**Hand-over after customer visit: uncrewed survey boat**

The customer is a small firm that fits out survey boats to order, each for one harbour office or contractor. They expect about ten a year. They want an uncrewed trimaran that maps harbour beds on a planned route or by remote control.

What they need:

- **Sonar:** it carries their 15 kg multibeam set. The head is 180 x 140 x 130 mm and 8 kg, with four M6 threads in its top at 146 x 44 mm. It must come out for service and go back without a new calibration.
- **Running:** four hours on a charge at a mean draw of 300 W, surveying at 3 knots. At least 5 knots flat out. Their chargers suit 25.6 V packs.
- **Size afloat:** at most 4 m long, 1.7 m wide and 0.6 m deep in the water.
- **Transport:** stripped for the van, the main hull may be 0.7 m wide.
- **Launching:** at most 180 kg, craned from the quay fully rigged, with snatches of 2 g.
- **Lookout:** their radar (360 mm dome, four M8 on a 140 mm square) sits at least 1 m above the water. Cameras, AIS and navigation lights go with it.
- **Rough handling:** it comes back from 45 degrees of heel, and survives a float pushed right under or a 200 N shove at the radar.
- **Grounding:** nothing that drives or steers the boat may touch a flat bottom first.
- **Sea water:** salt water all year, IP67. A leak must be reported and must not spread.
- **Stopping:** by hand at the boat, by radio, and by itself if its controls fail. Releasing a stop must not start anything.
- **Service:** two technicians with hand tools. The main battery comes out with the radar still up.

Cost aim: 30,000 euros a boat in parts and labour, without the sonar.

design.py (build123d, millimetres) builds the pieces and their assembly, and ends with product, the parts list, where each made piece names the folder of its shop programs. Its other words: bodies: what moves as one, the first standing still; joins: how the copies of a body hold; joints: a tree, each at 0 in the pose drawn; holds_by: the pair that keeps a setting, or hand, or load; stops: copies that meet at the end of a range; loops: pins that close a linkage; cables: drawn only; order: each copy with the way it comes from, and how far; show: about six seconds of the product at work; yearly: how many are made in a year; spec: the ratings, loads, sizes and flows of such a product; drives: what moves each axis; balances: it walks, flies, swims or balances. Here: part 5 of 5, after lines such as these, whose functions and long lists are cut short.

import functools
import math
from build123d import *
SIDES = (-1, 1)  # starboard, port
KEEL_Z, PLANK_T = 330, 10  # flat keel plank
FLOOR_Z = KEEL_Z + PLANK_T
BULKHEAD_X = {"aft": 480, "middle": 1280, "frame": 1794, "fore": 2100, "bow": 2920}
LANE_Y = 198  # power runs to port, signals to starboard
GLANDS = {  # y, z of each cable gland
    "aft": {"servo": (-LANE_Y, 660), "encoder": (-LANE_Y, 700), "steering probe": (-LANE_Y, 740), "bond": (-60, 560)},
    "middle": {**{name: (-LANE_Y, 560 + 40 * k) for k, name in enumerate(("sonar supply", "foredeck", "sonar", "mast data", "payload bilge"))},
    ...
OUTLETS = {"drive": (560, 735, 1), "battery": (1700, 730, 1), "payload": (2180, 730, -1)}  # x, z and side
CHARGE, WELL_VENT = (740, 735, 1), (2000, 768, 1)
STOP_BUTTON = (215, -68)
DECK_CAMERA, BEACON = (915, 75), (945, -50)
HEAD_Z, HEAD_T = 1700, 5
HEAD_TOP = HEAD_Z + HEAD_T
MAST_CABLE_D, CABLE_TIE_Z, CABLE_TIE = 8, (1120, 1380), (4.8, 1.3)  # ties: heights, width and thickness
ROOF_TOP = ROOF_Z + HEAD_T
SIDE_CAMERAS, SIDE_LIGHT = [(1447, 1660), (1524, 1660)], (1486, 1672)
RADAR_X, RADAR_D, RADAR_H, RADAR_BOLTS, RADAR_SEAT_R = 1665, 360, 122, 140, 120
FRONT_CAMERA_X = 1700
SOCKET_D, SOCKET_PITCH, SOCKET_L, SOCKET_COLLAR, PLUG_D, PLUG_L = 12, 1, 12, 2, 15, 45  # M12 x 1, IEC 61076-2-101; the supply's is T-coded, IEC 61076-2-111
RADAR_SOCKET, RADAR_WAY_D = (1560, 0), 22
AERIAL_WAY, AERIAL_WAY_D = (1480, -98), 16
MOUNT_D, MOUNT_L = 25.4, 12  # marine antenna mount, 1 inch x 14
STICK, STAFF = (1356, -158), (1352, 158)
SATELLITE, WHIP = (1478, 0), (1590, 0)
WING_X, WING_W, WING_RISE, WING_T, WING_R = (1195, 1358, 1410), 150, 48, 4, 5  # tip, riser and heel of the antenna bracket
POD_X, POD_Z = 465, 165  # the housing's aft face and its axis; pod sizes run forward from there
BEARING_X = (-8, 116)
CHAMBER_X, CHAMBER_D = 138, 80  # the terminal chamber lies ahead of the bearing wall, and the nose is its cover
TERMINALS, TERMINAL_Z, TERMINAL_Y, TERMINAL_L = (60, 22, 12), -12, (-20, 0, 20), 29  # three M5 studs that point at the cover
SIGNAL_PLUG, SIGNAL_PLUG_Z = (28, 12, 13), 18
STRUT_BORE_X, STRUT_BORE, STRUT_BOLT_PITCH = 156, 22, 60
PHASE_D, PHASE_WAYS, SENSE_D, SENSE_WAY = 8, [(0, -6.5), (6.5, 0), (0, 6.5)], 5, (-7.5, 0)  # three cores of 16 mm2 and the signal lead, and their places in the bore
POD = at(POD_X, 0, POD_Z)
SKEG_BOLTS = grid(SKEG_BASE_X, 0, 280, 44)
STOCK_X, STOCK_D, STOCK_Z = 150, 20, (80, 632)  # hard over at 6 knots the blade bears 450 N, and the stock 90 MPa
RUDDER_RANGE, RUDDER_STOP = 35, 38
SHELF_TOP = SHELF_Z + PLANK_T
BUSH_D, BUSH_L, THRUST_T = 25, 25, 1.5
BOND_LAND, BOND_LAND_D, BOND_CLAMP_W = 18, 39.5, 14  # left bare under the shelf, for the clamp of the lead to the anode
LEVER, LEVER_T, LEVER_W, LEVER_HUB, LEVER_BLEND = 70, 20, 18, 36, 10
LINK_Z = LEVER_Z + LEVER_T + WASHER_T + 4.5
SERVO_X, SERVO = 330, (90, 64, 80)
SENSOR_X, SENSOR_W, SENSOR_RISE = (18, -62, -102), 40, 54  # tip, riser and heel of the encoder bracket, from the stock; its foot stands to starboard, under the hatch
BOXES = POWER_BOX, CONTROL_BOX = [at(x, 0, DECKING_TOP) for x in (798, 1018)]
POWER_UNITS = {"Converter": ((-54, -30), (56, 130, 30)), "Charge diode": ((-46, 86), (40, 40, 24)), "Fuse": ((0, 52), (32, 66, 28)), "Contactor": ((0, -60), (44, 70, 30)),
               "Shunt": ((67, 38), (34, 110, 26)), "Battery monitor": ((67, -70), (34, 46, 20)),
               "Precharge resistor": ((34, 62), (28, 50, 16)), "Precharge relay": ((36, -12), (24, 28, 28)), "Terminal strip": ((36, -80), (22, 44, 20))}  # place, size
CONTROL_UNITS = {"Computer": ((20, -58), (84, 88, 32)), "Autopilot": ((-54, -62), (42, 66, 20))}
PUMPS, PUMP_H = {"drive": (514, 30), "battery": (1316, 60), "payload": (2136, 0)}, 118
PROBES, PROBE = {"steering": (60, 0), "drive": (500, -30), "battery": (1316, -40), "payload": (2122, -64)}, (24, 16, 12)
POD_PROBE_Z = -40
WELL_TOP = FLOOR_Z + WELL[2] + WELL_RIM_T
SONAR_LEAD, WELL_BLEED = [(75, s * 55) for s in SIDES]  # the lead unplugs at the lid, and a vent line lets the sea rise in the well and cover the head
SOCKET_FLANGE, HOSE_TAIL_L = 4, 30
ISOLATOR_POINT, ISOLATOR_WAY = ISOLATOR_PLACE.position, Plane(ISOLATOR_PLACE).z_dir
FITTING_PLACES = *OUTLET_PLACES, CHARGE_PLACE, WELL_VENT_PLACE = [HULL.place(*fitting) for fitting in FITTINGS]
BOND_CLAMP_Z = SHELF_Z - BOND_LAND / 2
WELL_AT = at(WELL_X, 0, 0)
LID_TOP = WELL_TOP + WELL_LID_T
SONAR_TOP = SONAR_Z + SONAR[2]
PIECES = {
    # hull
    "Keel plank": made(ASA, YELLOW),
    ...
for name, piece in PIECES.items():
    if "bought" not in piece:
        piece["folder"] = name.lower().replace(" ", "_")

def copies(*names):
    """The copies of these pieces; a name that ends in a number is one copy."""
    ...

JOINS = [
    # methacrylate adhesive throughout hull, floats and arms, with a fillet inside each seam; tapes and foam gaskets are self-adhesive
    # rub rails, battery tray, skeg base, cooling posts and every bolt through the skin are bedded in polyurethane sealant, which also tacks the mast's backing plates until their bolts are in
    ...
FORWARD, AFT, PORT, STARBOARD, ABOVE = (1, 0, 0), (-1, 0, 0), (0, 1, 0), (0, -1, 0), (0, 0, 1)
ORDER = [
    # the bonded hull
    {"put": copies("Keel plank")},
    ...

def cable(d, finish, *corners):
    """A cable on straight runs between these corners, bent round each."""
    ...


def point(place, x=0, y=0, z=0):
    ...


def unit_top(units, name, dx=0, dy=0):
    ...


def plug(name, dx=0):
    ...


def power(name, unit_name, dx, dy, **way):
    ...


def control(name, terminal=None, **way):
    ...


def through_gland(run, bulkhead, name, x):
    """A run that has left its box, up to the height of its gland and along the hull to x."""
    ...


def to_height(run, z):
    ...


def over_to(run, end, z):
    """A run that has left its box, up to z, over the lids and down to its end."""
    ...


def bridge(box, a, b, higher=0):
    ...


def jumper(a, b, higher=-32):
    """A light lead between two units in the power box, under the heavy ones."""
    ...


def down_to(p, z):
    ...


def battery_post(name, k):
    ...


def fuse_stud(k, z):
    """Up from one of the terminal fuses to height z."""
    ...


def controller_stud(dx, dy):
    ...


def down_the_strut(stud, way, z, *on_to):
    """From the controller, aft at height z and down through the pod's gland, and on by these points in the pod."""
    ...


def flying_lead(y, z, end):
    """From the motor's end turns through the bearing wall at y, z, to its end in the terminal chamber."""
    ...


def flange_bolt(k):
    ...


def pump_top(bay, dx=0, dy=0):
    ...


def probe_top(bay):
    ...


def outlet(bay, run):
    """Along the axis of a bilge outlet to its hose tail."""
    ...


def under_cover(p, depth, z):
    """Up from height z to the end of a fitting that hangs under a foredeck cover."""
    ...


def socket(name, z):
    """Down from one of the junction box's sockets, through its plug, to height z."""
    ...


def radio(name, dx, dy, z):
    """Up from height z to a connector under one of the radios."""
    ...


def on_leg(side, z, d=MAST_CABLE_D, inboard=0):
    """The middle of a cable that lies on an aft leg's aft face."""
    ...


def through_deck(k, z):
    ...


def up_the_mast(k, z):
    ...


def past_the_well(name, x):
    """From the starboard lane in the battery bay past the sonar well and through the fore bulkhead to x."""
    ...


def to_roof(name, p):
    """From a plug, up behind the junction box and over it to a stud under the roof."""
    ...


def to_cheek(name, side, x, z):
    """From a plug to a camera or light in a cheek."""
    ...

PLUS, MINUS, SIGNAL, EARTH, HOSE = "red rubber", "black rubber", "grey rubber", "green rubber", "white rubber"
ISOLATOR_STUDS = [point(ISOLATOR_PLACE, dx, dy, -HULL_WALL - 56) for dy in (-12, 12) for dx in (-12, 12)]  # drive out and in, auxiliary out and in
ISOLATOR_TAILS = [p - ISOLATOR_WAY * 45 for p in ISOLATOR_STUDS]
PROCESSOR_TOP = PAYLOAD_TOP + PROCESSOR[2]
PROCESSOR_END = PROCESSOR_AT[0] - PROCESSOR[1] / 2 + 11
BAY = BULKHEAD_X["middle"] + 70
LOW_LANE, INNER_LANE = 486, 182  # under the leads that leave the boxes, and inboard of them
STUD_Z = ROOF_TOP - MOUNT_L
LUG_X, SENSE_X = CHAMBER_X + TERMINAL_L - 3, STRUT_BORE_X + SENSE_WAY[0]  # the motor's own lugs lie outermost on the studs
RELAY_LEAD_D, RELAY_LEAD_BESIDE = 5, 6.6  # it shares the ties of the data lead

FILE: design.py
# Drive rail: 25.6 V pack, 45 A running and 90 A peak in 16 mm2, through the 100 A fuse on its post, the isolator, the 63 A fuse and the contactor to the motor controller, back through the shunt.
# The 25 A fuse guards the branch to the converter.
# Precharge: the 3 A fuse, 22 ohm and a relay lie across the contactor, and fill the controller's capacitors with 1.3 A at most. The board closes the contactor once they have 90 % of the pack's voltage.
# State of charge: the battery monitor reads the shunt by a sense pair, and the pack's voltage at the charge diode, where it stays live ashore; it reports to the autopilot by CAN.
# Charging: socket, ideal diode, 30 A fuse on the post, back through the shunt, in 6 mm2. It passes by the isolator, which stays off ashore, and the diode keeps the socket's pins dead.
# Auxiliary rail: 12.8 V pack with a fuse of its own, through the isolator's second pole to the converter, which tops it up; 11 A as a mean, in 4 mm2; the pack gives the peaks over 15 A.
# The converter's fused outputs feed the sonar (3.5 A) and, through 20 A, a red and a black core of 4 mm2 and an XT60 plug (30 A), the watchdog board (13.7 A at peak).
# The board fuses servo (3 A), radar (1.6 A), the rest of the mast (2.9 A), three pumps that run in turn (2 A), the coils (0.4 A), the autopilot (0.2 A), and the computer with deck camera and beacon (1.7 A).
# Propeller motor: motor controller, by three cores of 16 mm2 down the strut to the studs behind the nose. Its Hall sensors and thermistor, and the pod's leak probe: a signal lead to the plug there.
# Steering servo: own driver, with supply and pulse from the board. Rudder encoder and motor controller: autopilot, which has supply from the board, and position and commands from the computer.
# Radar, cameras, lights, compass, satellite antenna, router and AIS transponder: junction box, fed by the red mast lead (3 x 1.5 mm2) and its 12 A plug, with the data lead to the computer.
# Stick antenna: coax to the router. Whip: coax to the AIS transponder. Sonar head: its processor. A leak probe in each bay, and a pump in the three large ones: watchdog board.
# Stop chain: the stop button, the router's stop relay (own lead down the mast) and the watchdog lie in series with the coil of a relay on the board, which holds itself.
# That relay feeds the servo, the radar, the coils of contactor and precharge relay and the controller's enable input, so any of the three cuts every drive, and the propeller in two ways.
# The button's second contact breaks coils and enable as well. They go by the six-core link to the terminal strip, and the contactor's mirror contact and the controller's voltage come back by it:
# after a weld, or a precharge that fails, the board raises its alarm and will not arm.
# Releasing the button starts nothing: the operator arms the boat again by the router's second relay. No axis has a brake.
CABLES = [
    # drive and auxiliary rails
    cable(8, PLUS, *fuse_stud(0, 690), ISOLATOR_TAILS[1], ISOLATOR_STUDS[1]),
    cable(8, PLUS, *through_gland(power("plus", "Fuse", 8, 20), "middle", "plus", ISOLATOR_TAILS[0].X), (ISOLATOR_TAILS[0].X, -20, 712), ISOLATOR_STUDS[0]),
    cable(8, MINUS, *through_gland(power("minus", "Shunt", 8, 40), "middle", "minus", battery_post("drive", 1)[0]), *down_to(battery_post("drive", 1), 684)),
    cable(5, PLUS, *down_to(battery_post("auxiliary", 0), 752)[::-1], ISOLATOR_STUDS[3]),
    cable(5, PLUS, *through_gland(power("auxiliary plus", "Converter", 22, 56), "middle", "auxiliary plus", ISOLATOR_TAILS[2].X), (ISOLATOR_TAILS[2].X, -20, 740), ISOLATOR_STUDS[2]),
    cable(5, MINUS, *through_gland(power("auxiliary minus", "Converter", 10, 56), "middle", "auxiliary minus", battery_post("auxiliary", 1)[0]), *down_to(battery_post("auxiliary", 1), 768)),
    cable(8, PLUS, *bridge(POWER_BOX, unit_top(POWER_UNITS, "Fuse", 6, -20), unit_top(POWER_UNITS, "Contactor", 0, 20))),
    cable(4, PLUS, *bridge(POWER_BOX, unit_top(POWER_UNITS, "Fuse", -8, -26), unit_top(POWER_UNITS, "Converter", 22, -10))),
    cable(4, MINUS, *bridge(POWER_BOX, unit_top(POWER_UNITS, "Shunt", -8, -36), unit_top(POWER_UNITS, "Converter", 22, -24), 10)),
    *[cable(5, finish, *to_height(power(name, "Converter", dx, -56), 594), *to_height(control(name, plug("feed", pin)), 594)[::-1])
      for name, finish, dx, pin in (("feed plus", PLUS, -21, -3.6), ("feed minus", MINUS, 22, 3.6))],
    cable(8, PLUS, *over_to(power("motor plus", "Contactor", 0, -20), controller_stud(-25, -74), 615)),
    cable(8, MINUS, *over_to(power("motor minus", "Shunt", -10, -48), controller_stud(15, -74), 595)),
    # precharge and battery monitor
    cable(3, PLUS, *jumper(("Fuse", 6, 0), ("Precharge resistor", 4, 20))), cable(3, PLUS, *jumper(("Precharge resistor", 4, -20), ("Precharge relay", 4, 8))),
    cable(3, PLUS, *jumper(("Precharge relay", -6, 0), ("Contactor", 9, -20))),
    cable(3, SIGNAL, *jumper(("Shunt", 10, 0), ("Battery monitor", 10, 16))), cable(3, PLUS, *jumper(("Charge diode", 16, 14), ("Battery monitor", 4, 18), -25)),
    # pod
    *[cable(PHASE_D, MINUS, *down_the_strut(stud, way, z, (STRUT_BORE_X + way[0], way[1], CHAMBER_D / 2 - 8), (STRUT_BORE_X, y, TERMINAL_Z + 2.5)))
      for way, y, stud, z in zip(PHASE_WAYS, TERMINAL_Y, (-17, -39, 5), (640, 630, 650))],
    cable(SENSE_D, SIGNAL, *down_the_strut(28, SENSE_WAY, 660, (SENSE_X, 0, SIGNAL_PLUG_Z + SIGNAL_PLUG[1] / 2))),
    *[cable(4, MINUS, *flying_lead(*way, (LUG_X, y, TERMINAL_Z + 2.5))) for way, y in zip(((-30, 5), (27, 11), (31, 5.5)), TERMINAL_Y)],
    cable(3, SIGNAL, *flying_lead(-28, 12, (SENSE_X, -SIGNAL_PLUG[0] / 2, SIGNAL_PLUG_Z + 3))),
    cable(2, SIGNAL, *[point(POD, BEARING_X[1] - 8, y, z) for y, z in ((-PROBE[0] / 2, POD_PROBE_Z), (-24, POD_PROBE_Z), (-24, 8))],
          point(POD, SENSE_X - 3, -24, 8), point(POD, SENSE_X - 3, -SIGNAL_PLUG[0] / 2, SIGNAL_PLUG_Z - 3)),
    # pod and rudder tube are bonded to the anode's skeg: the lugs lie under the heads of bolts whose threads are bare, as are the faces between flange, strut and housing
    cable(5, EARTH, *down_to((*SKEG_BOLTS[0], FLOOR_Z + 10), 385)[::-1], (700, SKEG_BOLTS[0][1], 385), *down_to(flange_bolt(2), 385)),
    cable(5, EARTH, *down_to(flange_bolt(0), 420)[::-1], *[(x, *GLANDS["aft"]["bond"]) for x in (550, 240)], *[(STOCK_X + dx, -BOND_LAND_D / 2 - 8, BOND_CLAMP_Z) for dx in (40, 8)]),
    # charging
    cable(8, MINUS, *to_height(power("charge", "Charge diode", -14, 0), 600), (CHARGE[0], 150, 660), (CHARGE[0], 150, CHARGE[1]), point(CHARGE_PLACE, z=-30)),
    cable(6, PLUS, *through_gland(power("charge feed", "Charge diode", -4, 12, lane=INNER_LANE + 4), "middle", "charge feed", 1100),
          *[(x, *GLANDS["middle"]["charge feed"]) for x in (1200, BAY - 25)], (BAY + 40, 160, 730), (BAY + 100, 160, 730), *fuse_stud(1, 730)[::-1]),
    cable(6, MINUS, *bridge(POWER_BOX, unit_top(POWER_UNITS, "Charge diode", 0, -12), unit_top(POWER_UNITS, "Shunt", -8, -26), 14)),
    # control
    cable(5, SIGNAL, *power("link", "Terminal strip", 1.5, -14), *control("link")[::-1]),
    cable(3, SIGNAL, *jumper(("Terminal strip", -4, -4), ("Contactor", 10, -30))), cable(3, SIGNAL, *jumper(("Terminal strip", 4, 16), ("Precharge relay", 4, -8))),
    cable(5, SIGNAL, *over_to(power("enable", "Terminal strip", 4, 4, dip=14, via=[(70, -92)]), controller_stud(39, -74), 605)),
    cable(5, SIGNAL, *power("monitor", "Battery monitor", -4.5, -16, lane=INNER_LANE), *control("monitor", unit_top(CONTROL_UNITS, "Autopilot", -8.5, -26), lane=INNER_LANE)[::-1]),
    cable(5, SIGNAL, *over_to(control("controller", unit_top(CONTROL_UNITS, "Autopilot", 16.5, -26), lane=INNER_LANE), controller_stud(-39, -66), 584)),
    cable(6, MINUS, *through_gland(control("servo", dip=16, via=[(-75, -20), (-78, -90)]), "aft", "servo", 380), (380, -LANE_Y, 545), (380, -SERVO[1] / 2, 545)),
    cable(5, SIGNAL, *through_gland(control("encoder", unit_top(CONTROL_UNITS, "Autopilot", 4, -20)), "aft", "encoder", STOCK_X), *down_to((STOCK_X, 0, SHELF_TOP + SENSOR_RISE + WING_T + 16), 700)),
    cable(4, MINUS, *bridge(CONTROL_BOX, plug("computer"), unit_top(CONTROL_UNITS, "Computer", -34, 10), 8)),
    cable(4, SIGNAL, *bridge(CONTROL_BOX, plug("autopilot"), unit_top(CONTROL_UNITS, "Autopilot", -8, 10))),
    cable(4, SIGNAL, *bridge(CONTROL_BOX, unit_top(CONTROL_UNITS, "Autopilot", 8, -4), unit_top(CONTROL_UNITS, "Computer", -34, -8))),
    # stop chain; the button's lead has slack for its cover to come off
    cable(5, SIGNAL, *through_gland(control("stop"), "middle", "stop", BAY + 60), (1560, 170, 670), (1760, 100, 690), (1760, -68, 720), *under_cover(STOP_BUTTON, 47, 770)),
    cable(RELAY_LEAD_D, SIGNAL, *through_gland(control("stop relay"), "middle", "stop relay", BAY + 30), (BAY + 30, 100, 650), (BAY + 35, 30, 700), *through_deck(2, 770),
          *[on_leg(1, z, RELAY_LEAD_D, RELAY_LEAD_BESIDE) for z in (1060, 1420)], on_leg(1, 1470, inboard=45), *radio("Router", 30, 14, 1560)),
    # bilges: one lead to each pump, and on from there to its probe
    cable(6, MINUS, *over_to(control("drive bilge"), pump_top("drive", 0, 17), 608)),

    cable(6, MINUS, *through_gland(control("battery bilge"), "middle", "battery bilge", BAY - 20), (BAY - 20, 100, 640), *down_to(pump_top("battery", -17, 0), 600)),
    cable(6, MINUS, *through_gland(control("payload bilge", via=[(0, 70)], dip=10), "middle", "payload bilge", 1480), *past_the_well("payload bilge", 2150), *down_to(pump_top("payload", 17, 0), 700)),
    *[cable(3, SIGNAL, *down_to(pump_top(bay, 0, -17), FLOOR_Z + 125)[::-1], *down_to(probe_top(bay), FLOOR_Z + 125)) for bay in PUMPS],
    cable(5, SIGNAL, *through_gland(control("steering probe"), "aft", "steering probe", PROBES["steering"][0]), (PROBES["steering"][0], -LANE_Y, 560), *down_to(probe_top("steering"), 450)),
    cable(19, HOSE, pump_top("drive"), (*PUMPS["drive"], 600), (OUTLETS["drive"][0], PUMPS["drive"][1], OUTLETS["drive"][1] - 70), *outlet("drive", 94)),
    cable(19, HOSE, pump_top("battery"), (*PUMPS["battery"], 530), (1380, 135, 530), (OUTLETS["battery"][0], 135, 530), *outlet("battery", 70)),
    cable(19, HOSE, pump_top("payload"), (*PUMPS["payload"], 600), (PUMPS["payload"][0], 70, 860), *outlet("payload", 116)),
    # mast and payload
    cable(MAST_CABLE_D, PLUS, *through_gland(control("mast power"), "middle", "mast power", BAY + 75), (BAY + 75, -85, 640), (BAY + 88, -122, 720), *up_the_mast(0, 790)),
    cable(MAST_CABLE_D, SIGNAL, *through_gland(control("mast data", unit_top(CONTROL_UNITS, "Computer", 5, -34)), "middle", "mast data", BAY + 62), (BAY + 62, 40, 710), *up_the_mast(1, 800)),
    cable(8, SIGNAL, *through_gland(control("sonar", unit_top(CONTROL_UNITS, "Computer", 30, -34)), "middle", "sonar", 1450), *past_the_well("sonar", PROCESSOR_END), *down_to((PROCESSOR_END, -30, PROCESSOR_TOP), 740)),
    cable(6, MINUS, *to_height(power("sonar supply", "Converter", 4, -56), LOW_LANE), (1170, -LANE_Y, LOW_LANE), *[(x, *GLANDS["middle"]["sonar supply"]) for x in (1230, 1510)],
          *past_the_well("sonar supply", PROCESSOR_END), *down_to((PROCESSOR_END, -60, PROCESSOR_TOP), 700)),
    cable(14, HOSE, point(WELL_AT, *WELL_BLEED, LID_TOP + HOSE_TAIL_L), point(WELL_AT, *WELL_BLEED, WELL_VENT[1]), point(WELL_VENT_PLACE, z=-36)),
    cable(8, MINUS, point(WELL_AT, *SONAR_LEAD, SONAR_TOP), point(WELL_AT, *SONAR_LEAD, WELL_TOP - SOCKET_L)),
    cable(8, MINUS, point(WELL_AT, *SONAR_LEAD, LID_TOP + SOCKET_FLANGE + SOCKET_L - SOCKET_COLLAR), point(WELL_AT, *SONAR_LEAD, 790), (BULKHEAD_X["fore"] - 35, *GLANDS["fore"]["head"]), (2160, *GLANDS["fore"]["head"]),
          *down_to((PROCESSOR_END, 0, PROCESSOR_TOP), GLANDS["fore"]["head"][1])),
    cable(6, SIGNAL, *through_gland(control("foredeck", unit_top(CONTROL_UNITS, "Computer", 38, -14)), "middle", "foredeck", 1480), *past_the_well("foredeck", 2270), *under_cover((BEACON[0], BEACON[1] - 3), 12, 830)),
    cable(4, SIGNAL, *under_cover((BEACON[0], BEACON[1] + 5), 12, 885)[::-1], *under_cover(DECK_CAMERA, 12, 885)),
    # mast head
    cable(6, SIGNAL, *socket("radar", 1630), *down_to((*RADAR_SOCKET, HEAD_TOP - SOCKET_L), 1630)),
    cable(4, SIGNAL, *socket("front", 1620), (1620, -12, 1620), (1640, 0, HEAD_Z - 40), (FRONT_CAMERA_X - 25, 0, HEAD_Z - 40)),
    *[cable(4, SIGNAL, *to_cheek(f"{hand} {what}", s, *p)) for s, hand in zip(SIDES, ("starboard", "port")) for what, p in (("aft", SIDE_CAMERAS[0]), ("light", SIDE_LIGHT), ("fore", SIDE_CAMERAS[1]))],
    cable(3, SIGNAL, *to_roof("satellite", SATELLITE)), cable(4, SIGNAL, *to_roof("lamp", (WHIP[0], 5))),
    cable(4, SIGNAL, *socket("compass", 1630), *down_to((WING_X[1] - 25, 95, ROOF_TOP + WING_RISE + WING_T), 1630)),
    *[cable(4, SIGNAL, *socket(name, 1610), *radio(what, -20, 0, 1610)) for name, what in (("router", "Router"), ("transponder", "AIS transponder"))],
    cable(4, MINUS, *radio("Router", 20, -14, 1595)[::-1], (STICK[0], -40, 1595), *down_to((*STICK, HEAD_TOP - MOUNT_L), 1640)),
    cable(4, MINUS, *down_to((WHIP[0], -5, STUD_Z), STUD_Z - 14)[::-1], (*AERIAL_WAY, STUD_Z - 14), (*AERIAL_WAY, 1620), *radio("AIS transponder", 20, 0, 1620)),
]

product = {
    "name": "Autonomous survey boat (uncrewed trimaran)",
    "yearly": 10,
    "pieces": PIECES,
    "bodies": {
        "hull": ["Keel plank-1"],
        "propeller": copies("Pod shaft", "Propeller", "Propeller motor rotor", "Rotor hub", "Rotor hub pin", "Pod bearing inner ring", "Shaft circlip", "Drive pin", "Propeller washer", "Propeller nut"),
        "rudder": copies("Rudder stock", "Rudder blade", "Blade pin", "Encoder magnet", "Lower thrust washer", "Upper thrust washer", "Tiller-1", "Tiller pin-1", "Link washer-1", "Rod end ball-1", "Link screw-1"),
        "servo arm": copies("Steering servo output", "Tiller-2", "Tiller pin-2", "Link washer-2", "Rod end ball-2", "Link screw-2"),
        "link": copies("Rod end", "Link rod", "Link nut"),
        "scanner": copies("Radar scanner"),
        "handle": copies("Isolator handle")},  # the switch's spindle and the handle's screw turn with it
    "joins": JOINS,
    "joints": [
        {"name": "propeller", "type": "hinge", "on": "hull", "moves": "propeller", "at": [POD_X, 0, POD_Z], "axis": FORWARD},
        {"name": "steering", "type": "hinge", "on": "hull", "moves": "servo arm", "at": [SERVO_X, 0, SHELF_TOP], "axis": ABOVE, "range": [-RUDDER_RANGE, RUDDER_RANGE]},
        {"name": "link", "type": "hinge", "on": "servo arm", "moves": "link", "at": [SERVO_X, LEVER, LINK_Z], "axis": ABOVE},  # both ends of the link are balls
        {"name": "rudder", "type": "hinge", "on": "hull", "moves": "rudder", "at": [STOCK_X, 0, KEEL_Z + BUSH_L / 2], "axis": ABOVE, "range": [-RUDDER_STOP, RUDDER_STOP]},
        {"name": "radar", "type": "hinge", "on": "hull", "moves": "scanner", "at": [RADAR_X, 0, HEAD_TOP + 35], "axis": ABOVE},
        {"name": "isolator", "type": "hinge", "on": "hull", "moves": "handle", "at": list(ISOLATOR_POINT + ISOLATOR_WAY * 12), "axis": list(ISOLATOR_WAY), "range": [0, 90],
         "holds_by": ["Isolator handle-1", "Battery isolator-1"]}],
    "stops": [{"joint": "rudder", "at": -s * RUDDER_STOP, "between": ["Tiller-1", copy]} for s, copy in zip(SIDES, copies("Rudder stop buffer"))],
    "loops": [{"between": ["link", "rudder"], "at": [STOCK_X, LEVER, LINK_Z], "axis": ABOVE}],
    "drives": [
        {"joint": "propeller", "by": ["Propeller motor stator-1", "Propeller motor rotor-1"], "rated": 8, "peak": 16, "speed": 7200, "brake": False},
        {"joint": "steering", "by": ["Steering servo-1", "Steering servo output-1"], "rated": 18, "peak": 30, "speed": 30, "brake": False},
        {"joint": "radar", "by": ["Radar base-1", "Radar scanner-1"], "rated": 0.3, "peak": 0.6, "speed": 216, "brake": False}],
    "balances": True,  # it swims, and its floats right it from 60 degrees of heel; ashore it lies in a cradle
    "cables": CABLES,
    "order": ORDER,
    "show": [
        {"move": {"propeller": 720, "radar": 180}, "seconds": 1, "steady": True},
        {"move": {"propeller": 1800, "radar": 450, "steering": RUDDER_RANGE}, "seconds": 1.5, "steady": True},
        {"move": {"propeller": 3600, "radar": 900, "steering": -RUDDER_RANGE}, "seconds": 2.5, "steady": True},
        {"move": {"propeller": 4500, "radar": 1125, "steering": 0}, "seconds": 1.25, "steady": True}],
    "spec": {"size": [3500, None, None], "grams": 140000, "volts": 25.6, "watts": 300, "run_hours": 4, "ip": 67, "use": "boat, outdoor, salt water",
             # peak thrust, the rudder hard over at full speed, one float pressed right under, a hand pushing the mast head sideways, and a crane's snatch of 2 g on the sling
             "loads": [{"on": "Propeller-1", "newtons": 500, "way": FORWARD}, {"joint": "rudder", "newton_metres": 18}, {"on": "Rudder blade-1", "newtons": 450, "way": PORT, "at": [STOCK_X - 20, 0, 185]},
                       {"on": "Float deck-1", "newtons": 480, "way": ABOVE}, {"on": "Head plate-1", "newtons": 200, "way": PORT},
                       {"on": "Lifting eye-1", "newtons": 1000, "way": [0.45, 0, 0.89]}, {"on": "Lifting eye-3", "newtons": 1600, "way": [-0.55, 0, 0.83]}]},
}
